**Hand-over note: lawn sprinkler on a ground spike**

I visited a garden-goods chain that wants a hose-fed spray sprinkler for small lawns, beds and greenhouses. The gardener pushes it into the ground, clicks on the hose and sets the watered area. They expect to sell 200,000 a year, each with its hose connector.

**Use**
- Supply 1.5 to 3 bar. It must hold surges of 4.5 bar.
- It should wet a circle 8 m across at 3 bar, using no more than 1.5 m³/h.
- The watered arc is set by hand from nothing to a full circle, and stays where it is set. The throw can be shortened with a small screwdriver.
- Barrel water carries 1 mm grit. This must not block the spray, and cleaning must need no tools.
- At least 130 mm goes into the ground. A dragged hose pulls sideways with 20 N and must not turn the sprinkler.
- It stays outdoors for five summers.

**What it must fit**
- Half-inch hose, 12.5 to 13 mm inside and 16 to 18 mm outside.
- Their click couplings: the plug has a 17 mm ridge, its locking face 11.4 mm from the plug's end, and seals in a 16 mm bore. Release by one wet hand, under 25 N.
- Their riser pipes, which have G1/2 male ends, and their other spray heads, which have G1/2 female threads.
- Their spare spray nozzles, with a 15.3 mm male thread, 27 to the inch.
- A second outlet, G3/4 male, to feed another sprinkler. It must be closed when not in use.

**Limits**
- Complete with connector, it fits a hanging bag of 280 x 125 x 40 mm.
- At most 90 g, because many are posted.
- Factory cost at most 1.80 euro a set, packed.

# The design

## What the water and the hose do to it

- **Pressure.** At 4.5 bar the 16 mm seal bore pushes the connector off with 201 mm² × 0.45 MPa = 90 N.
- **Hose drag.** 20 N at the connector's outer end, 78 mm from the spike's axis, twists the spike with 1.6 N m.
- **Depth.** The widest part of the connector reaches 16.8 mm below the hose axis. For 130 mm in the ground, the spike must reach at least 147 mm below that axis.
- **Bag.** The head stands 91 mm above the axis, which leaves 189 mm. I take 163 mm.

## Choosing the layout

| Question | Options | Choice and reason |
|---|---|---|
| Spike and water tee | Separate tee on a dry spike; one moulding | One moulding. A separate tee adds a mould and a joint that must carry 1.6 N m. |
| Spike section | Round peg; four ribs | Ribs. A peg resists turning only by friction. |
| Body material | Brass; plastic | Plastic. The ribs alone would weigh over 60 g in brass, of the 90 g allowed. |
| Setting the arc | Flat rotating shutter; two spirals | Spirals. A flat shutter needs room to park, so it opens half a circle at most. |
| Coupling latch | Steel balls; plastic teeth | Teeth. A 4 mm ball carrying 30 N presses on an ABS ridge with about 200 MPa (Hertz) and dents it. |

The tee carries the click plug on one side, the capped G3/4 port on the other and a G1/2 socket on top. The socket takes the customer's risers. A separate double-ended nipple turns it into the male thread that their other heads need. An adapter then steps down to the 15.3 mm nozzle thread.

## Holding the spike still

The free ribs taper from about 19 mm across to 7.6 mm before the point. The area moment of their faces about the axis is about 12,000 mm³ in the ground, so 1.6 N m presses the soil with 0.13 MPa. I expect firm turf to hold that; loose soil is usually rated under 0.1 MPa, so for beds the ribs must become wider before release, and then need a test.

## A full circle from one turn

The deflector's underside and the collar's lip are matching one-turn spirals with a 1.5 mm lead, the same as the collar's thread. Shut, they touch all round. Turning the collar down opens a slot between their steps.

A lug stops the collar flank to flank after 355°, so it cannot jam like a nut. The last 5° of lip stay under the deflector, so the lip never has to find its way back in. Before release I must ask the buyer whether the dry wedge this leaves, 0.35 m wide at the rim of an 8 m circle, will do. If not, the collar and its stop must be changed to open all 360°, with a test that the lip still shuts without jamming. How the lip then finds its way back under the deflector is still to be worked out, and the model that follows doesn't have this change. A greased O-ring, squeezed about 15%, is meant to hold the setting.

The water is metered by the ring between the deflector's hub and the lip, about 25 mm². The filter's 22 mm² throat lies in series, so together they act like 16.5 mm². At 3 bar, 16.5 mm² × 24.5 m/s × 0.75 gives 1.1 m³/h.

## Grit and throw

The ring gap is 0.85 mm wide, so no filter slot exceeds 0.8 mm. The filter is a press fit in the nozzle and comes out with it when the nozzle is unscrewed by hand. Its flange is also the gasket.

An M3 screw through the deflector moves its head 3 mm, in six turns, down to the filter's port. It forms its own thread in a plain hole, which saves a tapping step.

## Letting go only when asked

Three teeth catch the plug's ridge by 1.2 mm. Each carries 30 N on 5.9 mm², or 5 MPa, and passes it to the edge of a window in the connector. Their locking faces are square, so the pull has no slope to lift them by.

Locks on the sleeve lie over the latch fingers. Pulling the sleeve back 5 mm frees the fingers and lifts them. The spring has 1.2 mm wire, a 26.4 mm mean diameter and two working coils, so its rate is 0.5 N/mm. It gives 11 N at rest and 13 N at full pull.

## Gripping thin and thick hose

The hose goes over a 14.1 mm barb. A nut with an inner cone bends twelve toothed claws onto it and meets a stop after 2.7 mm. The claws open to 18.4 mm. Over the barb, an 18 mm hose swells to √(18² − 12.5² + 14.1²) = 19.1 mm, so it has to spread them, with the nut backed off.

## Materials and processes

At 200,000 a year, moulds pay for themselves, and the 1.80 euro aim rules out machined bodies. The plastic pieces' outside threads are moulded. Five inside threads are cut on a lathe in cored bores.

| Piece | Material | Process and what it asks |
|---|---|---|
| Spike body | ABS | Moulded, three side cores; drafted ribs and bores |
| End cap | PP | Moulded, thread cut |
| Hex nipple | PVC | Split mould, a core pin from each end |
| Adapter, hose nut | ABS | Moulded, threads cut; grip ribs run along the pull |
| Nozzle body, deflector | ABS | Moulded; the same plastic, so they weld ultrasonically |
| Arc collar | Acetal | Moulded; shallow thread strips off the core |
| Filter | PP | Moulded; slots form where cavity meets tapered core |
| Connector body | PP | Moulded, three slides; PP bears the claws' bending |
| Latch ring | Acetal | Moulded without slides; springy fingers |
| Release sleeve | ABS | Moulded without slides; hooks and ramps open along the axis |
| Throttle screw | Stainless 304 | Cold headed, slotted, thread rolled |
| Sleeve spring | Stainless 304 | Coiled |
| Two washers | EPDM | Die cut, 2 mm |

ABS, acetal and PVC are UV-stabilised grades. The PP of the end cap and connector body is one too, because plain PP turns brittle in the sun. Only the filter, which sits in the dark, is plain PP. The only bought parts are three NBR O-rings: 12 x 2.5, 18 x 2 and 13.2 x 1.8 mm.

## Order of assembly

1. Fit the greased O-ring and the collar to the nozzle body, then key and weld the deflector.
2. Drive the throttle screw in from below and press in the filter.
3. Screw the nipple with its O-ring into the spike body, then the adapter with its washer, then the nozzle.
4. Fit the cap with its washer, and the plug's O-ring.
5. Push the latch ring onto the connector over a spreading cone. Add the spring, snap on the sleeve and start the nut.
6. Click the connector on, leak test and bag.

## Check against the brief

| Target | Verdict |
|---|---|
| Bag 280 x 125 x 40 mm | Met: 254 x 112 x 34 mm |
| 90 g | Met on estimate: about 77 g |
| 130 mm in the ground | Met: 146 mm before the connector touches |
| No turning at 20 N | Not shown: wider ribs needed for loose soil, then to be tested, above all there |
| Arc from nothing to full circle | Missed by 5°: 355° |
| Arc stays as set | To be tested |
| 8 m circle at 3 bar | To be tested; estimated at 7 to 9 m. If short, the filter's throat must widen; 0.4 m³/h is left for it |
| At most 1.5 m³/h | Met by calculation: 1.1 m³/h |
| Throw shortened by screwdriver | Met: 3 mm of travel, down to shut |
| 1 mm grit, cleaning without tools | Met: slots 0.8 mm at most, nozzle unscrews by hand |
| Holds 4.5 bar | To be tested |
| Release under 25 N | To be tested; 13 N from the spring and an estimated 4 to 8 N to lift the fingers |
| Hose 16 to 18 mm | To be tested: the thickest hose is tight in the claws, and grip and sealing are untried; if it won't go in, the claws must open wider, and if a hose slips or leaks, the spigot needs more barbs |
| Click plug, G1/2, G3/4 and nozzle threads | Sizes met, and a cap closes the spare outlet; how the customer's own risers, heads and nozzles seal on them is to be tested |
| Five summers | To be tested |
| 1.80 euro | Not costed; pieces, assembly and packing must be priced before release. Moulded outside threads, the thread-forming screw and the one-piece spike serve it; five lathe cuts a set work against it, and unscrewing cores would remove them |

Weak spots to settle before release:
- At 1.5 bar the circle shrinks to an estimated 5 to 6 m; I must ask the buyer if that is enough.
- The shut lip and the filter's flange seal plastic on plastic and may weep. If they do, they need rubber facings.
- Released teeth clear the ridge by only about 0.3 mm. If moulding tolerances can use that up, the sleeve's ramps must lift higher.
- The connector must be pushed on by its nut or hose, or with the sleeve held back. Pushing on the sleeve blocks the latch. The locks must change, unless the buyer agrees to a printed instruction.
- Claws left tight on the thinnest hose may take a set; thinner necks would strain less.
- The collar's end stop will dent if forced, at an estimated 0.7 N m. A hand can reach that, so its lugs must be made wider radially; one turn lifts the collar only 1.5 mm, which leaves little room for taller ones.

design.py (build123d, millimetres) builds the pieces and their assembly, and ends with product, the parts list, where each made piece names the folder of its shop programs. Its other words: bodies: what moves as one, the first standing still; joins: how the copies of a body hold; joints: a tree, each at 0 in the pose drawn; after: joints that move first; holds_by: the pair that keeps a setting, or hand, or load; flexible: thin and springy; stops: copies that meet at the end of a range; followers: pushed along until they touch; springs: their two ends; order: each copy with the way it comes from, and how far; show: about six seconds of the product at work; stands: false if it is held, hung or bolted down; comes_out: pulls right out; pushed: stays until it is moved on; digs: goes into the ground; limbs: a latch, tab or flap that bends as part of its piece; yearly: how many are made in a year; spec: the ratings, loads, sizes and flows of such a product.

FILE: design.py
"""Lawn sprinkler on a flow-through spike, with an adjustable-arc nozzle and a quick hose connector."""
from collections import namedtuple
from math import cos, radians, sin, tan

from build123d import *


# Outside threads are moulded. Inside threads are cut in the cored bore, where a moulder's core would unscrew
Thread = namedtuple("Thread", "d pitch angle depth flat")
PIPE = Thread(20.955, 1.814, 55, 1.16, 0.3)  # G1/2 (ISO 228)
PORT = Thread(26.441, 1.814, 55, 1.16, 0.3)  # G3/4 (ISO 228)
NOZZLE = Thread(15.3, 0.941, 60, 0.5, 0.18)  # spray nozzle thread, 27 an inch
NUT = Thread(26, 1.5, 60, 0.85, 0.25)  # M26 x 1.5
ARC = Thread(16.06, 1.5, 60, 0.43, 0.4)  # shallow, so that the collar strips off its core with thread and lip in step
PLAY, DRAFT = 0.05, 0.01  # by which a thread's radius lies under or over its size; slope of a cored bore
SCREW_D, SCREW_PITCH, SCREW_PILOT = 3, 0.5, 2.55  # M3, which forms its own thread in the plain pilot hole; that brakes and seals it

# Spike body, from the middle of the tee
SPIKE_L, POINT_L, RIB_ROOT, RIB_END, RIB_T = 163, 11, 10.1, 3.8, 2.6
TUBE_R, TUBE_BORE_R, TUBE_END, BOSS_R, MOUTH = 12, 9.6, 14.8, 9.8, 22.5
PORT_END, PORT_THREAD, PORT_TURNS = 29.7, 17.6, 5.5
SOCKET_R, RIM_R, RIM_START, SOCKET_END = 11.8, 13.7, 26.8, 34.2
SOCKET_L, GLAND_R, GLAND_L, LEAD_IN = 17.2, 10.85, 3.3, 1.1  # the bore, and room for the O-ring under the hexagon
# Plug of the garden click system, from the connector's mouth
RIDGE_R, NECK_R, NOSE_R, GROOVE_R, PLUG_BORE_R = 8.5, 6.9, 7.8, 6.1, 4.4
RIDGE, GROOVE, GROOVE_W, PLUG_L, PLUG_WAIST = 10.4, 15.5, 3.3, 21.8, 2.5

# End cap and washers
CAP_AT, CAP_H, CAP_FLOOR, CAP_R, CAP_RIM_R, CAP_RIM_H, CAP_RIBS = 18.3, 15.4, 13.1, 15.1, 16, 1.5, 24
CAP_WASHER, ADAPTER_WASHER, WASHER_T = (24.5, 18), (19, 12.5), 2  # outside, a push fit behind the thread, and bore; thickness

# Hex nipple and adapter
HEX_AF, HEX_R, HEX_T, NIPPLE_BARE = 24, 13.6, 6.8, 4.2
NIPPLE_END, NIPPLE_THREAD, LOWER_TURNS, UPPER_TURNS, NIPPLE_BORE_R = 12.7, -11.9, 4.5, 6.5, 7.4
ADAPTER_H, GRIP_R, GRIP_START, GRIP_H, FLANK_R, ADAPTER_NECK_R, ADAPTER_RIBS = 22, 13.4, 1.5, 11.8, 11.8, 10, 44
ADAPTER_FLOOR, THROAT_R = 12.3, 5.9

# Nozzle, from the adapter's top face; the collar stands at full circle
RING_R, RING_AT = 8.05, 0.3
STUB, STUB_THREAD, STUB_TURNS, SEAL, SEAL_END, SEAL_R, ARC_THREAD, BODY_TOP, BODY_BORE_R = -5.5, -4.8, 4.5, 2.9, 5.2, 6.72, 5.65, 10.5, 5.7
HOLDER_R, HOLDER_END, HOLDER_NOSE, WEB_T, STEM_R, STEM_END, WELD_L, WELD_FIT, KEY_W, KEY_H = 4.3, -0.6, -2.6, 1.1, 3, 5, 2.5, 0.15, 2, 1.5
DOG_ANGLE, DOG_ARC, DOG_H, DOG_ROOT_R = 180, 22, 1.8, 0.5  # the stop at full circle
COLLAR_AT, COLLAR_R, KNURL_TOP, COLLAR_TOP, COLLAR_RIBS = 0.9, 10, 7.7, 16.2, 44
COLLAR_BORE_R, COLLAR_CREST_R, LIP_UNDER, LIP_R, LIP_T, WALL_ANGLE = 8.25, 7.67, 13.1, 5.2, 1, 25
LIP_LAP = 5  # degrees of the lip that stay under the deflector at full circle, so that it never has to find its way in
ARC_SLACK = 0.23  # the collar's play each way along the axis: the water holds its lip against the deflector, whatever the mouldings stray
BAND_R, BAND_LOW, DISC_R, DISC_UNDER, DISC_TOP, DISC_NOTCHES, SPRAY_ANGLE, STEP_ANGLE = 10, 18.3, 12.1, 21.1, 23.5, 40, 25, 228
HUB_R, DISH_R, SCREW_BOSS_R, BLADE_R, SHANK_ROOM_R, BOSS_THREAD = 4.4, 8.6, 2.9, 1.85, 1.7, (12.5, 18.5)
SCREW_L, SCREW_THREAD, SHANK_D, HEAD_D, HEAD_H, SCREW_SLOT_W, SCREW_SLOT_H, HEAD_HEX, HEAD_HEX_H, THROTTLE = 26, 14, 2.7, 6.2, 1.6, 0.6, 1.2, 2, 1, 3
INFLOW_R, BASKET_R, FILTER_R, FILTER_T, FILTER_BEAD, FILTER_GRIP, FILTER_END, FILTER_WALL, FILTER_SLOTS = 2.8, 2.2, 6.95, 1.6, 0.2, 2.2, -29, 1.1, 8

# Hose connector, from its mouth toward the hose
SEAT, SEAT_T, SEAT_R, STOP, STOP_T, STOP_R, NUT_STOP, NUT_STOP_R = 29, 1.5, 14.15, 34.8, 1.7, 15.2, 38.6, 13.6
CLAW_ROOT, CLAW_END, CLAW_R, CLAW_T, CLAW_GAP, CLAWS, CLAW_ANGLE, CLAW_TEETH, CLAW_TOOTH = 43.8, 53.8, 9.5, 1, 2.5, 12, 22, (49.8, 50.6, 51.4), 0.3
SPIGOT_R, SPIGOT_TIP_R, SPIGOT_BORE_R, SPIGOT_STEP, SPIGOT_END = 6.8, 5.7, 4.5, 50.2, 53.1  # for 1/2 inch hose, 12.5 to 13 inside and 16 to 18 outside
BARB, BARB_R, HUMP, NUT_TURNS = 49.3, 7.05, 51.8, 3  # the claws' teeth lie over the spigot's barb, and the nut bears on their humps
SHELL_R, WAIST_R, FLOOR, SEAL_BORE_R, LUG_R, LUG, LUG_ARC, HOOK_W, HOOK_SPREAD = 10.3, 10.7, 33.8, 8, 11, 12.5, 51, 3.5, 12
FINGERS, FINGER_ANGLE, FINGER_ROOT, FINGER_W, FINGER_R, FINGER_T, FINGER_SLOT, FLANGE_T = 3, 180, 26.8, 9, 10.65, 1, 2.8, 1.2
TOOTH, TOOTH_L, TOOTH_W, TOOTH_R, CAM_R, LOCK_R, LOCK_W, LOCK_ANGLE = 7.2, 2.7, 5, 7.3, 12.1, 11.8, 1.8, 37
TOOTH_SWING = 0.3  # room in the window before a tooth, which tilts toward the mouth as its finger bends
SPRING_D, SPRING_WIRE, SPRING_AT, SPRING_FREE, SPRING_COILS = 27.6, 1.2, 14.5, 35, 2
SLEEVE_L, SLEEVE_R, BEAD_R, BEAD_L, SLEEVE_BORE_R, HOLLOWS, HOLLOW_L, HOLLOW_W, HOLLOW_R, HOLLOW_ANGLE = 29.8, 16.2, 16.8, 1.8, 14.2, 5, 13, 9.5, 15.2, 46
NUT_AT, NUT_H, NUT_RIM_R, NUT_RIM_H, NUT_R, NUT_END_R, NUT_HOLE_R, NUT_RIBS = 41.3, 14.5, 15.7, 1.8, 15.4, 14.6, 9.25, 48
NUT_LAND, CONE_ANGLE = 0.4, 30

AXIS_Z = BEAD_R
ADAPTER_AT = SOCKET_END + HEX_T + NIPPLE_BARE
NOZZLE_AT = ADAPTER_AT + ADAPTER_H
NIPPLE_TOP = HEX_T + NIPPLE_BARE + ADAPTER_FLOOR - 0.8 * WASHER_T  # squeezes the washer by a fifth
FILTER_SEAT = STUB - FILTER_T
INFLOW = HOLDER_NOSE - HEAD_H - THROTTLE
ARC_RANGE = 360 - LIP_LAP
TOOTH_BACK = TOOTH + TOOTH_L
SPRING_L = SEAT - FLANGE_T - SPRING_AT
PULL = STOP - SLEEVE_L
CLAMP = NUT_AT - NUT_STOP
SLEEVE_FRONT = TOOTH - PULL - 0.2
LUG_ANGLE = FINGER_ANGLE + 180 / FINGERS
finger_angles = [FINGER_ANGLE + k * 360 / FINGERS for k in range(FINGERS)]
hook_angles = [angle + 180 / FINGERS + side * HOOK_SPREAD for angle in finger_angles for side in (-1, 1)]
# Inside threads: thread, height at which the groove starts, turns. Each is in step with its outside thread, and runs on past that one's end
SOCKET_GROOVE = PIPE, SOCKET_END + NIPPLE_THREAD - PIPE.pitch, LOWER_TURNS + 1.5
CAP_GROOVE = PORT, PORT_THREAD - CAP_AT, PORT_TURNS + 0.5
ADAPTER_GROOVE = PIPE, PIPE.pitch - NIPPLE_BARE, UPPER_TURNS - 0.5
NECK_GROOVE = NOZZLE, ADAPTER_H + STUB_THREAD - NOZZLE.pitch, STUB_TURNS + 2
NUT_GROOVE = NUT, NUT.pitch - CLAMP, NUT_TURNS + 1.5


def outline(*corners, plane=Plane.XZ):
    """A half section through corners (radius, height); a third number rounds that corner."""
    with BuildSketch() as section:
        Polygon(*[corner[:2] for corner in corners], align=None)
        for r, z, radius in (corner for corner in corners if len(corner) == 3):
            fillet(section.vertices().sort_by_distance((r, z, 0))[0], radius)
    return plane * section.sketch


def helical(section, lead, turns):
    """A section in the XZ plane, screwed right-handed about Z, half a turn to a solid."""
    half = Solid.sweep(section.face(), Edge.make_helix(lead, lead / 2, 10), is_frenet=True)
    return [Pos(0, 0, k * lead / 2) * Rot(0, 0, k * 180) * half for k in range(round(2 * turns))]


def root_r(thread):
    return thread.d / 2 - thread.depth - PLAY


def bore_r(thread):
    return thread.d / 2 - thread.depth + PLAY


def vee(thread, tip_r, base_r, flat, z, turns):
    """Turns of that thread's form from height z upward, with a flat at their tip."""
    base = flat + 2 * tan(radians(thread.angle / 2)) * abs(base_r - tip_r)
    return helical(outline((base_r, z - base / 2), (tip_r, z - flat / 2), (tip_r, z + flat / 2), (base_r, z + base / 2)), thread.pitch, turns)


def ridge(thread, z, turns):
    """An outside thread, to stand on a shank of root_r."""
    return vee(thread, thread.d / 2 - PLAY, root_r(thread) - 0.08, thread.flat, z, turns)


def groove(thread, z, turns):
    """An inside thread, to be taken from a hole of bore_r."""
    return vee(thread, thread.d / 2 + PLAY, bore_r(thread) - 0.08, thread.flat, z, turns)


def cored(thread, mouth, floor):
    """Corners of the drafted hole for an inside thread, from its chamfered mouth to its floor."""
    r, depth = bore_r(thread), abs(floor - mouth)
    return [(thread.d / 2 + 0.15, mouth), (r + DRAFT * depth, mouth + (floor - mouth) * thread.depth / depth), (r, floor)]


def flutes(count, d, start, end):
    """Round rods from (radius, height) start to end, evenly spaced about Z: grip ribs or grooves."""
    a, b = Vector(start[0], 0, start[1]), Vector(end[0], 0, end[1])
    rod = Solid.make_cylinder(d / 2, (b - a).length, Plane(a, x_dir=(0, 1, 0), z_dir=b - a))
    return [Rot(0, 0, (k + 0.5) * 360 / count) * rod for k in range(count)]


def wedges(count, angle, r0, r1, *widths):
    """Radial bars from r0 to r1, evenly spaced about Z from that angle; widths are (height, width)."""
    side = outline(*[(w / 2, z) for z, w in widths], *[(-w / 2, z) for z, w in widths[::-1]], plane=Plane.YZ.offset(r0))
    bar = Solid.extrude(side.face(), (r1 - r0, 0, 0))
    return [Rot(0, 0, angle + k * 360 / count) * bar for k in range(count)]


def spiral_z(r):
    """Height of the deflector's underside at radius r, at the low side of its step."""
    return BAND_LOW - (BAND_R - r) * tan(radians(SPRAY_ANGLE))


def spike_section(x, reach, t):
    """The cross of four drafted, round-edged ribs."""
    edge = 0.8 * t
    arm = [(t / 2, -t / 2), (reach, -edge / 2, 0.45 * edge), (reach, edge / 2, 0.45 * edge)]
    corners = [(u * c - v * s, u * s + v * c, *radius) for c, s in ((1, 0), (0, 1), (-1, 0), (0, -1)) for u, v, *radius in arm]
    return outline(*corners, plane=Plane.YZ.offset(x))


def waterway():  # through the cross tube and the plug
    return outline((0, PORT_END), (TUBE_BORE_R, PORT_END), (TUBE_BORE_R - 0.4, 3.8 - TUBE_END, 1), (BOSS_R - 2.4, 1.8 - TUBE_END, 1), (BOSS_R - 2.5, 3.5 - MOUTH, 1),
                   (PLUG_BORE_R, -MOUTH - PLUG_WAIST), (PLUG_BORE_R + 0.2, -MOUTH - PLUG_L), (0, -MOUTH - PLUG_L), plane=Plane.XY)


def make_spike_body(threaded=True):
    with BuildPart() as body:
        shoulder = POINT_L - SPIKE_L
        loft([spike_section(*row) for row in ((0, RIB_ROOT, RIB_T), (shoulder, RIB_END, RIB_T - 0.3), (shoulder - 5, 3, 2.1), (shoulder - 9.5, 1.9, 1.7), (-SPIKE_L, 1, 0.9))], ruled=True)
        plug = [(BOSS_R, 0, 0.4), (RIDGE_R, 0), (RIDGE_R, 3.5), (NECK_R, 6), (NECK_R, RIDGE), (RIDGE_R, RIDGE), (RIDGE_R, RIDGE + 1.3), (NOSE_R, RIDGE + 2.8),
                (NOSE_R, GROOVE), (GROOVE_R, GROOVE, 0.3), (GROOVE_R, GROOVE + GROOVE_W, 0.3), (NOSE_R, GROOVE + GROOVE_W), (NOSE_R, PLUG_L - 1.2), (NOSE_R - 0.8, PLUG_L), (0, PLUG_L)]
        revolve(outline((0, PORT_END), (TUBE_R, PORT_END), (TUBE_R, 0.2 - TUBE_END, 1.2), (BOSS_R, -TUBE_END, 0.6), *[(r, -MOUTH - s, *radius) for r, s, *radius in plug], plane=Plane.XY), Axis.Y)
        revolve(outline((0, 0), (SOCKET_R, 0), (SOCKET_R, RIM_START - 0.2, 0.5), (RIM_R, RIM_START, 0.7), (RIM_R, SOCKET_END, 0.9), (0, SOCKET_END), plane=Plane.YX), Axis.X)
        fillet([edge for edge in body.edges(Select.NEW) if edge.geom_type == GeomType.BSPLINE], 0.8)
        with Locations(Rot(-90, 0, 0)):
            add(ridge(PORT, PORT_THREAD, PORT_TURNS))
        revolve(waterway(), Axis.Y, mode=Mode.SUBTRACT)
        floor, gland = SOCKET_END - SOCKET_L, SOCKET_END - GLAND_L
        revolve(outline((0, 0), (0, SOCKET_END), (GLAND_R + 0.5, SOCKET_END), (GLAND_R, SOCKET_END - LEAD_IN), (GLAND_R, gland), *cored(PIPE, gland, floor), (9, floor - 0.5), (8.8, 0),
                        plane=Plane.YX), Axis.X, mode=Mode.SUBTRACT)
        if threaded:
            with Locations(Rot(0, 90, 0)):
                add(groove(*SOCKET_GROOVE), mode=Mode.SUBTRACT)
    return body.part


def make_end_cap(threaded=True):
    with BuildPart() as cap:
        revolve(outline((CAP_RIM_R, 0), (CAP_RIM_R - 0.05, CAP_RIM_H, 0.4), (CAP_R, CAP_RIM_H), (CAP_R - 0.3, CAP_H, 1), (0, CAP_H), (0, CAP_FLOOR), *cored(PORT, 0, CAP_FLOOR)[::-1]), Axis.Z)
        add(flutes(CAP_RIBS, 1.4, (CAP_R - 0.15, CAP_RIM_H - 0.5), (CAP_R - 0.55, CAP_H - 1.8)))
        if threaded:
            add(groove(*CAP_GROOVE), mode=Mode.SUBTRACT)
    return cap.part


def make_washer(d, bore):
    with BuildPart() as washer:
        with BuildSketch():
            Circle(d / 2)
            Circle(bore / 2, mode=Mode.SUBTRACT)
        extrude(amount=WASHER_T)
    return washer.part


def make_cap_washer():
    return make_washer(*CAP_WASHER)


def make_adapter_washer():
    return make_washer(*ADAPTER_WASHER)


def make_hex_nipple():
    r = root_r(PIPE)
    with BuildPart() as nipple:
        with BuildSketch():
            RegularPolygon(HEX_AF / 2, 6, major_radius=False)
        extrude(amount=HEX_T)
        revolve(outline((0, 0), (r, 0), (HEX_R - 1, 0.1), (HEX_R, 0.6), (HEX_R, HEX_T - 0.6), (HEX_R - 1, HEX_T - 0.1), (r, HEX_T), (0, HEX_T)), Axis.Z, mode=Mode.INTERSECT)
        # The threads leave a neck for the O-ring below, and a plain nose for the washer above
        revolve(outline((0, -NIPPLE_END), (r, -NIPPLE_END), (r, NIPPLE_TOP), (0, NIPPLE_TOP)), Axis.Z)
        add(ridge(PIPE, NIPPLE_THREAD, LOWER_TURNS) + ridge(PIPE, HEX_T, UPPER_TURNS))
        revolve(outline((0, -NIPPLE_END), (NIPPLE_BORE_R + 0.2, -NIPPLE_END), (NIPPLE_BORE_R, HEX_T / 2), (NIPPLE_BORE_R + 0.2, NIPPLE_TOP), (0, NIPPLE_TOP)), Axis.Z, mode=Mode.SUBTRACT)
    return nipple.part


def make_adapter(threaded=True):
    seat = ADAPTER_H + FILTER_SEAT
    with BuildPart() as adapter:
        revolve(outline((GRIP_R - 1.3, 0), (GRIP_R, GRIP_START), (GRIP_R - 0.2, GRIP_H), (FLANK_R, GRIP_H + 0.3), (ADAPTER_NECK_R + 0.1, GRIP_H + 3.8, 12), (ADAPTER_NECK_R - 0.05, ADAPTER_H, 0.9),
                        *cored(NOZZLE, ADAPTER_H, seat), (THROAT_R, seat), (THROAT_R - 0.05, ADAPTER_FLOOR), *cored(PIPE, 0, ADAPTER_FLOOR)[::-1]), Axis.Z)
        add(flutes(ADAPTER_RIBS, 1.2, (GRIP_R + 0.15, 0), (GRIP_R - 0.15, GRIP_H + 1)), mode=Mode.SUBTRACT)
        if threaded:
            add(groove(*ADAPTER_GROOVE), mode=Mode.SUBTRACT)
            with Locations(Rot(0, 0, STEP_ANGLE)):
                add(groove(*NECK_GROOVE), mode=Mode.SUBTRACT)
    return adapter.part


def filter_room():  # funnel, inflow port and the basket's inside
    top, floor, r = STUB + FILTER_GRIP, FILTER_END + FILTER_WALL, BODY_BORE_R - 0.9
    return outline((0, top), (r, top), (r - 0.05, STUB - 0.5), (INFLOW_R, INFLOW), (BASKET_R, floor), (0, floor))


def make_filter():  # its neck sticks in the nozzle and comes out with it; its beaded flange is the gasket between nozzle and adapter
    neck, top, upper, lower = BODY_BORE_R + 0.03, STUB + FILTER_GRIP, STUB - FILTER_BEAD, FILTER_SEAT + FILTER_BEAD
    bead = lambda foot, tip: [(FILTER_R - 0.9, foot), (FILTER_R - 0.7, tip), (FILTER_R - 0.4, tip), (FILTER_R - 0.2, foot)]
    with BuildPart() as basket:
        revolve(outline((0, top), (neck - 0.25, top), (neck, top - 0.6), (neck, upper), *bead(upper, STUB), (FILTER_R, upper), (FILTER_R, lower), *bead(lower, FILTER_SEAT)[::-1],
                        (THROAT_R - 0.3, lower), (INFLOW_R + FILTER_WALL, INFLOW - 0.9, 0.5), (BASKET_R + FILTER_WALL, FILTER_END), (0, FILTER_END)), Axis.Z)
        revolve(filter_room(), Axis.Z, mode=Mode.SUBTRACT)
        add(wedges(FILTER_SLOTS, 0, BASKET_R - 0.1, FILTER_R, (FILTER_END, 0.8), (INFLOW - 4.5, 0.45)), mode=Mode.SUBTRACT)
    return basket.part


def dog(angle, r, z0, z1):
    """The collar's lug, which meets the body's flank to flank at full circle, before anything can tighten like a nut."""
    return Solid.revolve((Rot(0, 0, angle) * outline((BODY_BORE_R + 0.15, z0), (r, z0), (r, z1), (BODY_BORE_R + 0.15, z1))).face(), DOG_ARC, Axis.Z)


def ramp_dog(angle, r):
    """The body's lug, with its flank at that angle: half a turn of ramp backs it, and leads the collar's lug over it on the way to shut."""
    inner, foot = BODY_BORE_R + 0.15, BODY_TOP - DOG_H - 0.2
    return Rot(0, 0, angle - 180) * helical(outline((inner, foot), (r, foot), (r, BODY_TOP), (inner, BODY_TOP)), 2 * DOG_H, 0.5)[0]


def holder_room():  # for the deflector's stem, which is a shear joint for ultrasonic welding at its end, and for the screw
    weld, floor = STEM_END + WELD_L, HOLDER_END + 1.2
    return outline((0, BODY_TOP), (STEM_R + 0.07, BODY_TOP), (STEM_R + 0.04, weld + 0.2), (STEM_R - WELD_FIT, weld), (STEM_R - WELD_FIT, STEM_END), (STEM_R - 0.25, floor, 0.5),
                   (SHANK_ROOM_R + 0.05, floor - 1), (SHANK_ROOM_R, HOLDER_NOSE), (0, HOLDER_NOSE))

def make_nozzle_body():
    stub, neck, crest, flank = root_r(NOZZLE), root_r(ARC), ARC.d / 2 - PLAY, DOG_ANGLE + LIP_LAP
    with BuildPart() as body:
        revolve(outline((BODY_BORE_R, STUB), (stub - 0.15, STUB), (stub, STUB + 0.15), (stub, RING_AT), (RING_R, RING_AT), (RING_R, SEAL), (SEAL_R, SEAL, 0.3), (SEAL_R, SEAL_END, 0.3),
                        (crest + 0.03, SEAL_END), (crest + 0.03, SEAL_END + 0.4), (neck, SEAL_END + 0.7), (neck, BODY_TOP), (BODY_BORE_R + 0.1, BODY_TOP), (BODY_BORE_R - 0.05, HOLDER_END)), Axis.Z)
        add(ramp_dog(flank, neck - 0.05))
        fillet(body.edges().sort_by_distance(Vector((BODY_BORE_R + neck) / 2, 0, BODY_TOP).rotate(Axis.Z, flank))[0], DOG_ROOT_R)
        add(ridge(NOZZLE, STUB_THREAD, STUB_TURNS) + ridge(ARC, ARC_THREAD, 3))
        revolve(outline((0, HOLDER_NOSE), (HEAD_D / 2 - 0.4, HOLDER_NOSE), (HOLDER_R + 0.1, HOLDER_END), (HOLDER_R, BODY_TOP), (0, BODY_TOP)), Axis.Z)
        add(wedges(4, 45, HOLDER_R - 0.5, BODY_BORE_R + 0.5, (HOLDER_END, WEB_T + 0.1), (BODY_TOP - 3, WEB_T - 0.1)))
        revolve(holder_room(), Axis.Z, mode=Mode.SUBTRACT)
        add(wedges(1, 90, 0, HOLDER_R + 0.2, (BODY_TOP - KEY_H - 0.3, KEY_W + 0.05), (BODY_TOP, KEY_W + 0.1)), mode=Mode.SUBTRACT)
    return body.part

def make_arc_collar():
    lip_top = lambda r: spiral_z(r) - ARC.pitch
    dish, top, inner, outer, bore = LIP_UNDER + 1.2, COLLAR_TOP + 0.4, HUB_R, LIP_R + LIP_T + 0.8, ARC.d / 2
    over_lip = outline((inner, lip_top(inner)), (outer, lip_top(outer)), (outer, COLLAR_TOP + 1), (inner, COLLAR_TOP + 1))
    flat = ARC.pitch - ARC.flat - 2 * ARC_SLACK - 2 * tan(radians(ARC.angle / 2)) * (bore - PLAY - COLLAR_CREST_R)
    with BuildPart() as lip:  # one turn of spiral, with a vane and a stop wall at its high end
        revolve(outline((LIP_R, LIP_UNDER), (LIP_R + LIP_T + 0.08, LIP_UNDER), (LIP_R + LIP_T, top), (LIP_R + 0.06, top)), Axis.Z)
        add(wedges(1, -8, HUB_R + 0.25, LIP_R + 0.4, (LIP_UNDER, 1), (top, 0.9)))
        wall = outline((LIP_R + LIP_T / 2, dish - 0.3), (COLLAR_R - 0.6, dish - 0.3), (COLLAR_R - 0.6, COLLAR_TOP), (LIP_R + LIP_T / 2, COLLAR_TOP))
        revolve(Rot(0, 0, -WALL_ANGLE) * wall, Axis.Z, WALL_ANGLE)
        for half in helical(over_lip, ARC.pitch, 1):
            add(half, mode=Mode.SUBTRACT)
    with BuildPart() as collar:
        revolve(outline((COLLAR_BORE_R + 0.4, COLLAR_AT), (COLLAR_R - 0.2, COLLAR_AT, 0.6), (COLLAR_R - 0.05, KNURL_TOP), (COLLAR_R + 0.08, KNURL_TOP), (COLLAR_R - 0.07, COLLAR_TOP, 0.4),
                        (COLLAR_R - 0.8, COLLAR_TOP), (LIP_R + LIP_T, dish), (LIP_R + LIP_T / 2, dish), (LIP_R + LIP_T / 2, LIP_UNDER), (bore - 0.03, LIP_UNDER), (bore + 0.07, SEAL_END + 0.3),
                        (COLLAR_BORE_R - 0.04, SEAL_END), (COLLAR_BORE_R, COLLAR_AT + LEAD_IN)), Axis.Z)
        add(flutes(COLLAR_RIBS, 0.9, (COLLAR_R - 0.17, 0), (COLLAR_R + 0.1, KNURL_TOP - 0.05)), mode=Mode.SUBTRACT)
        add(vee(ARC, COLLAR_CREST_R, bore + 0.15, flat, ARC_THREAD + ARC.pitch / 2, 2))
        add(dog(DOG_ANGLE, bore + 0.2, LIP_UNDER - DOG_H, LIP_UNDER + 0.3))
        add(lip.part)
    return collar.part


def make_deflector():
    inner, outer, (low, high) = HUB_R - 1, BAND_R + 0.3, BOSS_THREAD
    floor = lambda r: (r, spiral_z(r) + ARC.pitch + 1.4, 0.5)
    with BuildPart() as dish:  # the hollow in the top, between four ribs
        revolve(outline((SCREW_BOSS_R - 0.1, DISC_TOP), floor(SCREW_BOSS_R), floor(DISH_R), (DISH_R + 0.1, DISC_TOP)), Axis.Z)
        add(wedges(4, 45, 0, BAND_R, (COLLAR_TOP, 1.15), (DISC_TOP - 0.5, 1)), mode=Mode.SUBTRACT)
    with BuildPart() as deflector:
        revolve(outline((inner + 0.3, spiral_z(HUB_R) - 1), (BAND_R, BAND_LOW - 0.5), (BAND_R, DISC_UNDER), (inner + 0.3, DISC_UNDER)), Axis.Z)
        for half in helical(outline((inner, spiral_z(inner)), (outer, spiral_z(outer)), (outer, BODY_TOP), (inner, BODY_TOP)), ARC.pitch, 1):
            add(half, mode=Mode.SUBTRACT)
        revolve(outline((0, STEM_END), (STEM_R - 0.2, STEM_END), (STEM_R - 0.04, STEM_END + 0.3), (STEM_R + 0.02, BODY_TOP), (HUB_R - 0.1, BODY_TOP), (HUB_R + 0.05, DISC_UNDER), (DISC_R, DISC_UNDER),
                        (DISC_R - 0.05, DISC_TOP, 1), (0, DISC_TOP)), Axis.Z)
        add(flutes(DISC_NOTCHES, 1, (DISC_R + 0.2, DISC_UNDER - 0.2), (DISC_R + 0.05, DISC_TOP)), mode=Mode.SUBTRACT)
        add(dish.part, mode=Mode.SUBTRACT)
        # A key sets the spiral in step with the body's thread; over the screw's thread is room for a 3 mm blade
        add(wedges(1, 90, SHANK_ROOM_R, HUB_R - 0.4, (BODY_TOP - KEY_H, KEY_W - 0.05), (BODY_TOP, KEY_W)))
        revolve(outline((0, STEM_END), (SHANK_ROOM_R + 0.08, STEM_END), (SHANK_ROOM_R, low - 0.6), (SCREW_PILOT / 2 + 0.03, low), (SCREW_PILOT / 2 - 0.03, high), (BLADE_R, high), (BLADE_R + 0.05, DISC_TOP), (0, DISC_TOP)),
                Axis.Z, mode=Mode.SUBTRACT)
    return deflector.part


def make_throttle_screw():  # driven in by the hexagon in its head, and set by the slot in its tail
    thread = SCREW_L - SCREW_THREAD
    with BuildPart() as screw:
        revolve(outline((0, -HEAD_H), (HEAD_D / 2, -HEAD_H, 0.4), (HEAD_D / 2, 0, 0.3), (SHANK_D / 2, 0, 0.2), (SHANK_D / 2, thread), (SCREW_D / 2, thread),
                        (SCREW_D / 2, SCREW_L - SCREW_PITCH), (SCREW_PILOT / 2 - 0.05, SCREW_L), (0, SCREW_L)), Axis.Z)
        with Locations((0, 0, SCREW_L)):
            Box(SCREW_D + 1, SCREW_SLOT_W, 2 * SCREW_SLOT_H, mode=Mode.SUBTRACT)
        with BuildSketch(Plane.XY.offset(-HEAD_H)):
            RegularPolygon(HEAD_HEX / 2, 6, major_radius=False)
        extrude(amount=HEAD_HEX_H, mode=Mode.SUBTRACT)
    return screw.part


def windows():  # for the fingers' teeth; flared so that the mould's slides draw out
    r, near = RIDGE_R - 0.3, TOOTH_W / 2 + 0.1
    far = near + 3 * tan(radians(31))
    with BuildPart() as cutters:
        with BuildSketch(Plane.XY.offset(TOOTH - TOOTH_SWING)):
            with PolarLocations(0, FINGERS, FINGER_ANGLE):
                Polygon((r, -near), (r + 3, -far), (r + 3, far), (r, near), align=None)
        extrude(amount=TOOTH_SWING + TOOTH_L + 0.2)
    return cutters.part


def sectors(section, arc):
    """A section in the XZ plane, turned through an arc midway between each two fingers."""
    return [Solid.revolve((Rot(0, 0, LUG_ANGLE - arc / 2 + k * 360 / FINGERS) * section).face(), arc, Axis.Z) for k in range(FINGERS)]


def cone_r(z):
    """Radius of the nut's cone at that height in the nut."""
    return NUT_HOLE_R + (NUT_H - NUT_LAND - z) * tan(radians(CONE_ANGLE))


def claw_back():
    """A claw's back from root to tip: a tapered neck that bends, and a hump that just clears the loose nut's cone."""
    hump = cone_r(HUMP - NUT_AT) - 0.1
    return [(CLAW_R + CLAW_T + 0.3, CLAW_ROOT), (CLAW_R + CLAW_T, CLAW_ROOT + 0.4), (CLAW_R + 0.85 * CLAW_T, CLAW_TEETH[0] - 1.5), (hump, HUMP - 0.4), (hump, HUMP), (CLAW_R + 0.6, CLAW_END)]


def make_connector_body():
    root, back, hose_floor = root_r(NUT), STOP + STOP_T, FLOOR + 2.4
    teeth = [corner for z in CLAW_TEETH for corner in ((CLAW_R, z - 0.3), (CLAW_R - CLAW_TOOTH, z), (CLAW_R, z + 0.45))]
    rim = lambda r, z0, z1, r0, r1: [(r0, z0 - 0.1), (r, z0, 0.25), (r, z1, 0.25), (r1, z1 + 0.1)]
    with BuildPart() as body:
        revolve(outline((CLAW_R - 0.05, CLAW_ROOT), *teeth, (CLAW_R + 0.05, CLAW_END), *claw_back()[::-1]), Axis.Z)
        add(wedges(CLAWS, CLAW_ANGLE + 180 / CLAWS, CLAW_R - 1, root, (CLAW_ROOT, CLAW_GAP - 0.15), (CLAW_END, CLAW_GAP + 0.15)), mode=Mode.SUBTRACT)
        revolve(outline((RIDGE_R + 0.7, 0), (SHELL_R, 0, 0.3), (SHELL_R, FINGER_ROOT), (WAIST_R, FINGER_ROOT + 0.8), *rim(SEAT_R, SEAT + 0.1, SEAT + SEAT_T, WAIST_R, WAIST_R),
                        *rim(STOP_R, STOP, back, WAIST_R, root), (root, NUT_STOP - 1), (NUT_STOP_R, NUT_STOP - 0.9), (NUT_STOP_R, NUT_STOP), (root, NUT_STOP), (root, CLAW_ROOT), (CLAW_R - 0.05, CLAW_ROOT),
                        (CLAW_R - 0.12, hose_floor, 0.5), (SPIGOT_R + 0.12, hose_floor, 0.5), (SPIGOT_R, BARB), (BARB_R, BARB + 0.3), (BARB_R - 0.02, SPIGOT_END - 1.3, 1), (SPIGOT_TIP_R, SPIGOT_END),
                        (SPIGOT_BORE_R + 0.45, SPIGOT_END), (SPIGOT_BORE_R + 0.4, SPIGOT_STEP), (SPIGOT_BORE_R + 0.15, SPIGOT_STEP), (SPIGOT_BORE_R, FLOOR), (SEAL_BORE_R - 0.25, FLOOR - 0.5, 1),
                        (SEAL_BORE_R + 0.05, RIDGE + 3.4), (RIDGE_R + 0.17, RIDGE + 1.7), (RIDGE_R + 0.37, 0.6)), Axis.Z)
        add(ridge(NUT, NUT_STOP, NUT_TURNS))
        add(windows(), mode=Mode.SUBTRACT)
        # Long lugs, which key the sleeve between its ribs and end in the catch for its hooks
        add(sectors(outline((SHELL_R - 0.2, 0.2), (LUG_R, 2.5), (LUG_R, LUG), (SHELL_R - 0.2, LUG)), LUG_ARC))
    return body.part


def finger_slots():  # in which the sleeve's locks run
    return wedges(FINGERS, FINGER_ANGLE, FINGER_R - 0.5, CAM_R + 0.1, (TOOTH_BACK, FINGER_SLOT), (SEAT, FINGER_SLOT + 0.35))


def make_latch_ring():  # three slotted fingers, each with a tooth inside and a cam on its back; the spring holds its flange on the body
    back, bore, flange, slope = FINGER_R + FINGER_T, LUG_R + 0.2, SEAT - FLANGE_T, tan(radians(LOCK_ANGLE))
    leaf = outline((FINGER_R + 0.5, TOOTH), (back, TOOTH), (back + 0.4, FINGER_ROOT), (back + 0.4, SEAT), (WAIST_R + 0.12, SEAT), (FINGER_R, TOOTH_BACK), (FINGER_R, TOOTH + 1.2))
    tooth = outline((TOOTH_R, TOOTH_BACK), (TOOTH_R, TOOTH_BACK - 0.6), (RIDGE_R + 0.3, TOOTH), (back - 0.2, TOOTH), (back - 0.2, TOOTH_BACK))
    cam = outline((FINGER_R + 0.6, TOOTH), (CAM_R, TOOTH), (CAM_R, TOOTH_BACK - (CAM_R - back) / slope), (back, TOOTH_BACK), (FINGER_R + 0.6, TOOTH_BACK))
    with BuildPart() as ring:
        revolve(outline((bore, FINGER_ROOT), (CAM_R + 0.05, FINGER_ROOT), (CAM_R + 0.05, flange), (SEAT_R - 0.1, flange), (SEAT_R - 0.05, SEAT), (bore + 0.05, SEAT)), Axis.Z)
        for section, width in ((leaf, FINGER_W), (tooth, TOOTH_W - 0.1), (cam, FINGER_SLOT - 0.1)):
            bars = wedges(FINGERS, FINGER_ANGLE, 5, SEAT_R, (TOOTH, width), (SEAT, width + 0.4))
            add([bar & Solid.revolve(section.face(), 360, Axis.Z) for bar in bars])
        add(finger_slots(), mode=Mode.SUBTRACT)
    return ring.part


def make_sleeve_spring():
    with BuildPart() as spring:
        with BuildSketch():
            Circle(SPRING_D / 2)
            Circle(SPRING_D / 2 - SPRING_WIRE, mode=Mode.SUBTRACT)
        extrude(amount=SPRING_L)
    return spring.part


def lug_ways():  # the room for the lugs under the sleeve's hooks
    with BuildPart() as ways:
        revolve(outline((0, 0), (LUG_R + 0.25, 0), (LUG_R + 0.12, LUG), (0, LUG)), Axis.Z)
        add(Part() + wedges(FINGERS, LUG_ANGLE, 0, SEAT_R, (0, 2 * HOOK_W + 1.6), (LUG, 2 * HOOK_W + 1.3)), mode=Mode.INTERSECT)
    return ways.part


def lock_ways():  # the room under the ramps of the sleeve's locks, open to the front
    inner, outer = LOCK_R - 0.2, SLEEVE_BORE_R + 0.1
    ramp = lambda r: (r, TOOTH_BACK - (r - LOCK_R + 0.05) / tan(radians(LOCK_ANGLE)))
    with BuildPart() as ways:
        revolve(outline((inner - 0.1, 0), (outer + 0.07, 0), ramp(outer), ramp(inner)), Axis.Z)
        add(Part() + wedges(FINGERS, FINGER_ANGLE, 0, SLEEVE_R, (0, LOCK_W + 1.2), (LUG, LOCK_W + 0.6)), mode=Mode.INTERSECT)
    return ways.part


def make_release_sleeve():
    bead, guide, front = SLEEVE_L - BEAD_L, SHELL_R + 0.2, SLEEVE_FRONT
    with BuildPart() as lifter:  # two ramps that lift a finger by its ears, and two ribs that seat the spring
        ramp = outline((guide - 0.2, front), (SLEEVE_BORE_R - 1.5, front), (guide + 0.5, front + PULL), (guide - 0.2, front + PULL))
        revolve(Rot(0, 0, -30) * ramp, Axis.Z, 60)
        add(wedges(1, 0, 0, SEAT_R, (front, TOOTH_W + 0.8), (TOOTH, TOOTH_W + 1)), mode=Mode.SUBTRACT)
        for angle in (-30, 30):
            add(wedges(1, angle, guide - 0.2, SLEEVE_BORE_R + 0.5, (front, 1.4), (SPRING_AT, 1.15)))
        revolve(outline((0, front), (guide, front), (guide + 0.12, SPRING_AT), (0, SPRING_AT)), Axis.Z, mode=Mode.SUBTRACT)
    with BuildPart() as lock:  # its ramp lies on a finger's cam: the tooth can rise only by driving the sleeve back against the spring
        revolve(outline((LOCK_R, front + 1), (SLEEVE_BORE_R + 0.5, front + 1), (SLEEVE_BORE_R + 0.5, LUG), (LOCK_R + 0.7, LUG - 0.6), (LOCK_R, TOOTH_BACK + 0.6)), Axis.Z)
        add(wedges(1, 0, 0, SLEEVE_R, (front, LOCK_W + 0.1), (LUG, LOCK_W - 0.1)), mode=Mode.INTERSECT)
    with BuildPart() as hook:
        revolve(outline((guide, front), (LUG_R + 1.47, front), (LUG_R + 1.35, LUG + 1.9), (LUG_R + 0.2, LUG + 1.9), (SHELL_R + 0.1, LUG + 0.6), (SHELL_R + 0.1, LUG)), Axis.Z)
        add(wedges(1, 0, 0, SEAT_R, (front, HOOK_W), (LUG + 1.9, HOOK_W - 0.25)), mode=Mode.INTERSECT)
    with BuildPart() as hollow:
        with BuildSketch(Plane.YZ.offset(HOLLOW_R).rotated((0, 0.7, 0))):
            RectangleRounded(HOLLOW_W, 2 * HOLLOW_L, 2.5)
        extrude(amount=1.5, taper=-55)
    with BuildPart() as sleeve:
        revolve(outline((guide, 0), (SLEEVE_R, 0, 0.7), (SLEEVE_R + 0.35, bead), (BEAD_R - 0.03, bead + 0.2), (BEAD_R, SLEEVE_L, 0.8), (SLEEVE_BORE_R + 0.25, SLEEVE_L),
                        (SLEEVE_BORE_R, front, 0.4), (guide, front)), Axis.Z)
        with PolarLocations(0, FINGERS, FINGER_ANGLE):
            add([lifter.part, lock.part])
        add([Rot(0, 0, angle) * hook.part for angle in hook_angles])
        add([lug_ways(), lock_ways()], mode=Mode.SUBTRACT)
        add(sectors(outline((SHELL_R, 0), (LUG_R + 0.25, 0), (LUG_R + 0.25, front), (SHELL_R, front)), LUG_ARC + 1.5), mode=Mode.SUBTRACT)
        with PolarLocations(0, HOLLOWS, HOLLOW_ANGLE):
            add(hollow.part, mode=Mode.SUBTRACT)
    return sleeve.part


def make_hose_nut(threaded=True):
    cone = NUT_H - NUT_LAND - (bore_r(NUT) - NUT_HOLE_R) / tan(radians(CONE_ANGLE))
    with BuildPart() as nut:
        revolve(outline((NUT_RIM_R, 0), (NUT_RIM_R - 0.05, NUT_RIM_H, 0.5), (NUT_R - 0.6, NUT_RIM_H + 0.3), (NUT_END_R - 0.15, NUT_H, 2.2), (NUT_HOLE_R, NUT_H),
                        (NUT_HOLE_R, NUT_H - NUT_LAND), *cored(NUT, 0, cone)[::-1]), Axis.Z)
        add(flutes(NUT_RIBS, 1.3, (NUT_R - 0.65, NUT_RIM_H - 0.5), (NUT_END_R - 0.55, NUT_H - 2.3)))
        if threaded:
            add(groove(*NUT_GROOVE), mode=Mode.SUBTRACT)
    return nut.part


def make_o_ring(bore, cord):
    with BuildPart() as ring:
        Torus((bore + cord) / 2, cord / 2)
    return ring.part


if __name__ == "__main__":
    tee = Pos(0, 0, AXIS_Z)
    riser = tee * Rot(0, 90, 0)
    nozzle = riser * Pos(0, 0, NOZZLE_AT) * Rot(0, 0, STEP_ANGLE)
    port = tee * Rot(-90, 0, 0) * Pos(0, 0, CAP_AT)
    inlet = tee * Rot(90, 0, 0) * Pos(0, 0, MOUTH)
    assembly = Compound(children=[
        tee * make_spike_body(),  # Spike body-1
        inlet * Pos(0, 0, GROOVE + GROOVE_W / 2) * make_o_ring(12, 2.5),  # Plug O-ring-1
        port * make_end_cap(),  # End cap-1
        port * Pos(0, 0, CAP_FLOOR - WASHER_T) * make_cap_washer(),  # Cap washer-1
        riser * Pos(0, 0, SOCKET_END) * make_hex_nipple(),  # Hex nipple-1
        riser * Pos(0, 0, SOCKET_END - (GLAND_L + LEAD_IN) / 2 + 0.3) * make_o_ring(18, 2),  # Nipple O-ring-1
        riser * Pos(0, 0, ADAPTER_AT + ADAPTER_FLOOR - WASHER_T) * make_adapter_washer(),  # Adapter washer-1
        riser * Pos(0, 0, ADAPTER_AT) * make_adapter(),  # Adapter-1
        nozzle * make_filter(),  # Filter-1
        nozzle * make_nozzle_body(),  # Nozzle body-1
        nozzle * Pos(0, 0, (SEAL + SEAL_END) / 2) * make_o_ring(13.2, 1.8),  # Collar O-ring-1
        nozzle * Pos(0, 0, ARC.pitch * LIP_LAP / 360) * Rot(0, 0, LIP_LAP) * make_arc_collar(),  # Arc collar-1
        nozzle * make_deflector(),  # Deflector-1
        nozzle * Pos(0, 0, HOLDER_NOSE) * make_throttle_screw(),  # Throttle screw-1
        inlet * make_connector_body(),  # Connector body-1
        inlet * make_latch_ring(),  # Latch ring-1
        inlet * Pos(0, 0, SPRING_AT) * make_sleeve_spring(),  # Sleeve spring-1
        inlet * make_release_sleeve(),  # Release sleeve-1
        inlet * Pos(0, 0, NUT_AT) * make_hose_nut(),  # Hose nut-1
    ])

def made(folder, material, finish):
    return {"folder": folder, "material": material, "finish": finish}


def on_riser(x):
    return [x, 0, AXIS_Z]


def on_inlet(s):
    return [0, -MOUTH - s, AXIS_Z]


def screwed(copy, way, travel, thread):
    return {"put": [copy], "from": way, "travel": travel, "lead": thread.pitch, "at": [0, 0, AXIS_Z]}


def outward(angle):
    return Vector(cos(radians(angle)), 0, sin(radians(angle)))


def limb(name, copy, angle, r, root, tip, width, depth, swing):
    """A finger, hook or claw of the connector, at that angle and radius, which bends about its root."""
    c, s = cos(radians(angle)), sin(radians(angle))
    x, y = (abs(c) * depth + abs(s) * width) / 2, (abs(s) * depth + abs(c) * width) / 2
    box = [[r * c - x, r * s - y, min(root, tip)], [r * c + x, r * s + y, max(root, tip)]]
    return {"name": name, "of": copy, "box": box, "at": list(Vector(on_inlet(root)) + r * outward(angle)), "axis": list(outward(angle - 90)), "range": swing}


BLUE, LIGHT_BLUE, BLACK, DEEP_BLACK = "#1c7ff0 plastic", "#55c8fa plastic", "#2b2c31 plastic", "#141416 plastic"
fingers = [limb(f"finger {k}", "Latch ring-1", angle, FINGER_R + 0.7, FINGER_ROOT - 0.1, TOOTH - 1, 11, 9.5, [-1, 6]) for k, angle in enumerate(finger_angles, 1)]
claws = [limb(f"claw {k + 1}", "Connector body-1", CLAW_ANGLE + k * 360 / CLAWS, CLAW_R + 0.6, CLAW_ROOT + 0.1, CLAW_END + 1, 3.4, 2.4, [0, 11.5]) for k in range(CLAWS)]
hooks = [limb(f"hook {k}", "Release sleeve-1", angle, LUG_R + 0.3, SLEEVE_FRONT + 0.5, LUG + 3, HOOK_W + 0.02, 2.16, [-4, 0]) for k, angle in enumerate(hook_angles, 1)]

product = {
    "name": "Lawn sprinkler on a spike",
    "yearly": 200000,

    "pieces": {  # the ABS, acetal and PVC are UV-stabilised grades too
        "Spike body": made("spike_body", "ABS", BLUE),
        "Plug O-ring": {"bought": "ORING 12x2.5", "material": "rubber NBR"},
        "End cap": made("end_cap", "PP (UV-stabilised)", BLACK),
        "Cap washer": made("cap_washer", "rubber EPDM", "black rubber"),
        "Hex nipple": made("hex_nipple", "PVC", "#f4f2ef plastic"),
        "Nipple O-ring": {"bought": "ORING 18x2", "material": "rubber NBR"},
        "Adapter washer": made("adapter_washer", "rubber EPDM", "black rubber"),
        "Adapter": made("adapter", "ABS", BLACK),
        "Filter": made("filter", "PP", "white plastic"),
        "Nozzle body": made("nozzle_body", "ABS", BLACK),
        "Collar O-ring": {"bought": "ORING 13.2x1.8", "material": "rubber NBR"},  # fitted with silicone grease
        "Arc collar": made("arc_collar", "acetal (POM)", "#a9adba plastic"),
        "Deflector": made("deflector", "ABS", BLACK),
        "Throttle screw": {**made("throttle_screw", "stainless steel 304", "stainless steel"),  # the negative pitch: it forms its own thread
                           "threads": [{"male": True, "d": SCREW_D, "pitch": -SCREW_PITCH, "from": [0, 0, SCREW_L], "to": [0, 0, SCREW_L - SCREW_THREAD]}]},
        "Connector body": made("connector_body", "PP (UV-stabilised)", DEEP_BLACK),
        "Latch ring": {**made("latch_ring", "acetal (POM)", "white plastic"), "flexible": True},
        "Sleeve spring": made("sleeve_spring", "stainless steel 304", "stainless steel"),
        "Release sleeve": made("release_sleeve", "ABS", LIGHT_BLUE),
        "Hose nut": made("hose_nut", "ABS", LIGHT_BLUE),
    },
    "bodies": {
        "spike": ["Spike body-1"],
        "collar": ["Arc collar-1"],
        "screw": ["Throttle screw-1"],
        "cap": ["End cap-1", "Cap washer-1"],
        "connector": ["Connector body-1", "Latch ring-1", "Sleeve spring-1"],
        "sleeve": ["Release sleeve-1"],
        "nut": ["Hose nut-1"],
    },
    "joins": [["Deflector-1", "Nozzle body-1", "weld"], ["Filter-1", "Nozzle body-1", "press"]],  # the weld is ultrasonic
    "joints": [
        {"name": "arc", "type": "screw", "on": "spike", "moves": "collar", "at": on_riser(NOZZLE_AT), "axis": [1, 0, 0], "pitch": ARC.pitch, "range": [0, ARC_RANGE], "holds_by": ["Collar O-ring-1", "Arc collar-1"]},
        {"name": "throttle", "type": "screw", "on": "spike", "moves": "screw", "at": on_riser(NOZZLE_AT), "axis": [-1, 0, 0], "pitch": SCREW_PITCH, "range": [0, 360 * THROTTLE / SCREW_PITCH],
         "holds_by": ["Throttle screw-1", "Deflector-1"]},
        {"name": "cap", "type": "screw", "on": "spike", "moves": "cap", "at": [0, CAP_AT, AXIS_Z], "axis": [0, 1, 0], "pitch": PORT.pitch, "range": [0, 360 * (PORT_TURNS + 0.5)], "comes_out": True},
        {"name": "coupling", "type": "slide", "on": "spike", "moves": "connector", "at": on_inlet(0), "axis": [0, -1, 0], "range": [0, PLUG_L + 6], "after": {"release": PULL}, "comes_out": True},
        {"name": "release", "type": "slide", "on": "connector", "moves": "sleeve", "at": on_inlet(0), "axis": [0, -1, 0], "range": [0, PULL]},
        # At its stop the nut squeezes the thinnest hose's wall by a third; a thicker hose ends the tightening sooner
        {"name": "clamp", "type": "screw", "on": "connector", "moves": "nut", "at": on_inlet(NUT_AT), "axis": [0, -1, 0], "pitch": NUT.pitch,
         "range": [-360 * CLAMP / NUT.pitch, 360 * NUT_TURNS], "comes_out": True},
    ],
    "stops": [
        {"joint": "arc", "at": 0, "between": ["Arc collar-1", "Nozzle body-1"]},
        {"joint": "arc", "at": ARC_RANGE, "between": ["Arc collar-1", "Deflector-1"]},
        {"joint": "throttle", "at": 0, "between": ["Throttle screw-1", "Nozzle body-1"]},
        {"joint": "throttle", "at": 360 * THROTTLE / SCREW_PITCH, "between": ["Throttle screw-1", "Filter-1"]},
        {"joint": "coupling", "at": 0, "between": ["Connector body-1", "Spike body-1"]},
        {"joint": "release", "at": 0, "between": ["hook 1", "Connector body-1"]},
        {"joint": "release", "at": PULL, "between": ["Release sleeve-1", "Connector body-1"]},
        {"joint": "clamp", "at": -360 * CLAMP / NUT.pitch, "between": ["Hose nut-1", "Connector body-1"]},
    ],
    "limbs": fingers + claws + hooks,
    "followers": [*[{"joint": finger["name"], "between": [finger["name"], "Release sleeve-1"], "pushed": True} for finger in fingers],
                  *[{"joint": claw["name"], "between": [claw["name"], "Hose nut-1"], "toward": -1} for claw in claws]],
    "springs": [{"copy": "Sleeve spring-1", "from": ["connector", on_inlet(SEAT - FLANGE_T)], "to": ["sleeve", on_inlet(SPRING_AT)]}],
    "order": [
        {"put": ["Spike body-1"]},
        {"group": "nipple", "steps": [{"put": ["Hex nipple-1"]}, {"put": ["Nipple O-ring-1"], "from": [-1, 0, 0], "travel": 14}]},
        screwed("@nipple", [1, 0, 0], 15, PIPE),
        {"group": "adapter", "steps": [{"put": ["Adapter-1"]}, {"put": ["Adapter washer-1"], "from": [-1, 0, 0], "travel": 14}]},
        screwed("@adapter", [1, 0, 0], 13, PIPE),
        {"group": "nozzle", "steps": [
            {"put": ["Nozzle body-1"]},
            {"put": ["Collar O-ring-1"], "from": [1, 0, 0], "travel": 10},
            screwed("Arc collar-1", [1, 0, 0], 12, ARC),
            {"put": ["Deflector-1"], "from": [1, 0, 0], "travel": 14},
            {"put": ["Throttle screw-1"], "from": [-1, 0, 0], "travel": 32},
            {"put": ["Filter-1"], "from": [-1, 0, 0], "travel": 4}]},
        screwed("@nozzle", [1, 0, 0], 31, NOZZLE),
        {"group": "cap", "steps": [{"put": ["End cap-1"]}, {"put": ["Cap washer-1"], "from": [0, -1, 0], "travel": 14}]},
        screwed("@cap", [0, 1, 0], 12, PORT),
        {"put": ["Plug O-ring-1"], "from": [0, -1, 0], "travel": 8},
        {"group": "connector", "steps": [
            {"put": ["Connector body-1"]},
            {"put": ["Latch ring-1"], "from": [0, 1, 0], "travel": 30},  # over a cone in the socket's mouth, which spreads the fingers
            {"put": ["Sleeve spring-1"], "from": [0, 1, 0], "travel": 30},
            {"put": ["Release sleeve-1"], "from": [0, 1, 0], "travel": 32},
            screwed("Hose nut-1", [0, -1, 0], 14, NUT)]},
        {"put": ["@connector"], "from": [0, -1, 0], "travel": 25},
    ],
    "show": [
        {"move": {"release": PULL}, "seconds": 0.5},
        {"move": {"coupling": PLUG_L + 6}, "seconds": 0.8},
        {"move": {"clamp": -360 * CLAMP / NUT.pitch}, "seconds": 0.8},
        {"move": {"coupling": 0}, "seconds": 0.8},
        {"move": {"release": 0}, "seconds": 0.3},
        {"move": {"arc": ARC_RANGE}, "seconds": 1.2},
        {"move": {"arc": 90}, "seconds": 1},
        {"move": {"throttle": 1080}, "seconds": 0.8},
    ],
    "spec": {
        "size": [250, 110, None], "grams": 77,
        "mates": [["Spike body-1", "G1/2"], ["Hex nipple-1", "G1/2"], ["Adapter-1", "G1/2"]],
        "loads": [{"in": f"{piece}-1", "bar": 4.5} for piece in ("Spike body", "Hex nipple", "Adapter", "Connector body", "End cap", "Nozzle body", "Arc collar", "Deflector")],
        # From the hose's spigot to the collar's dish, outside the lip; the collar shuts it, and so does the screw
        "flows": [{"of": "water", "bar": 3, "in": on_inlet(SPIGOT_END - 5), "out": [NOZZLE_AT + COLLAR_TOP - 0.6, 0, AXIS_Z - LIP_R - LIP_T - 0.6], "open": {"arc": 0, "throttle": 0}, "shut": shut}
                  for shut in ({"arc": ARC_RANGE}, {"throttle": 360 * THROTTLE / SCREW_PITCH})],
    },
    "stands": False,
    "digs": ["Spike body-1"],
}
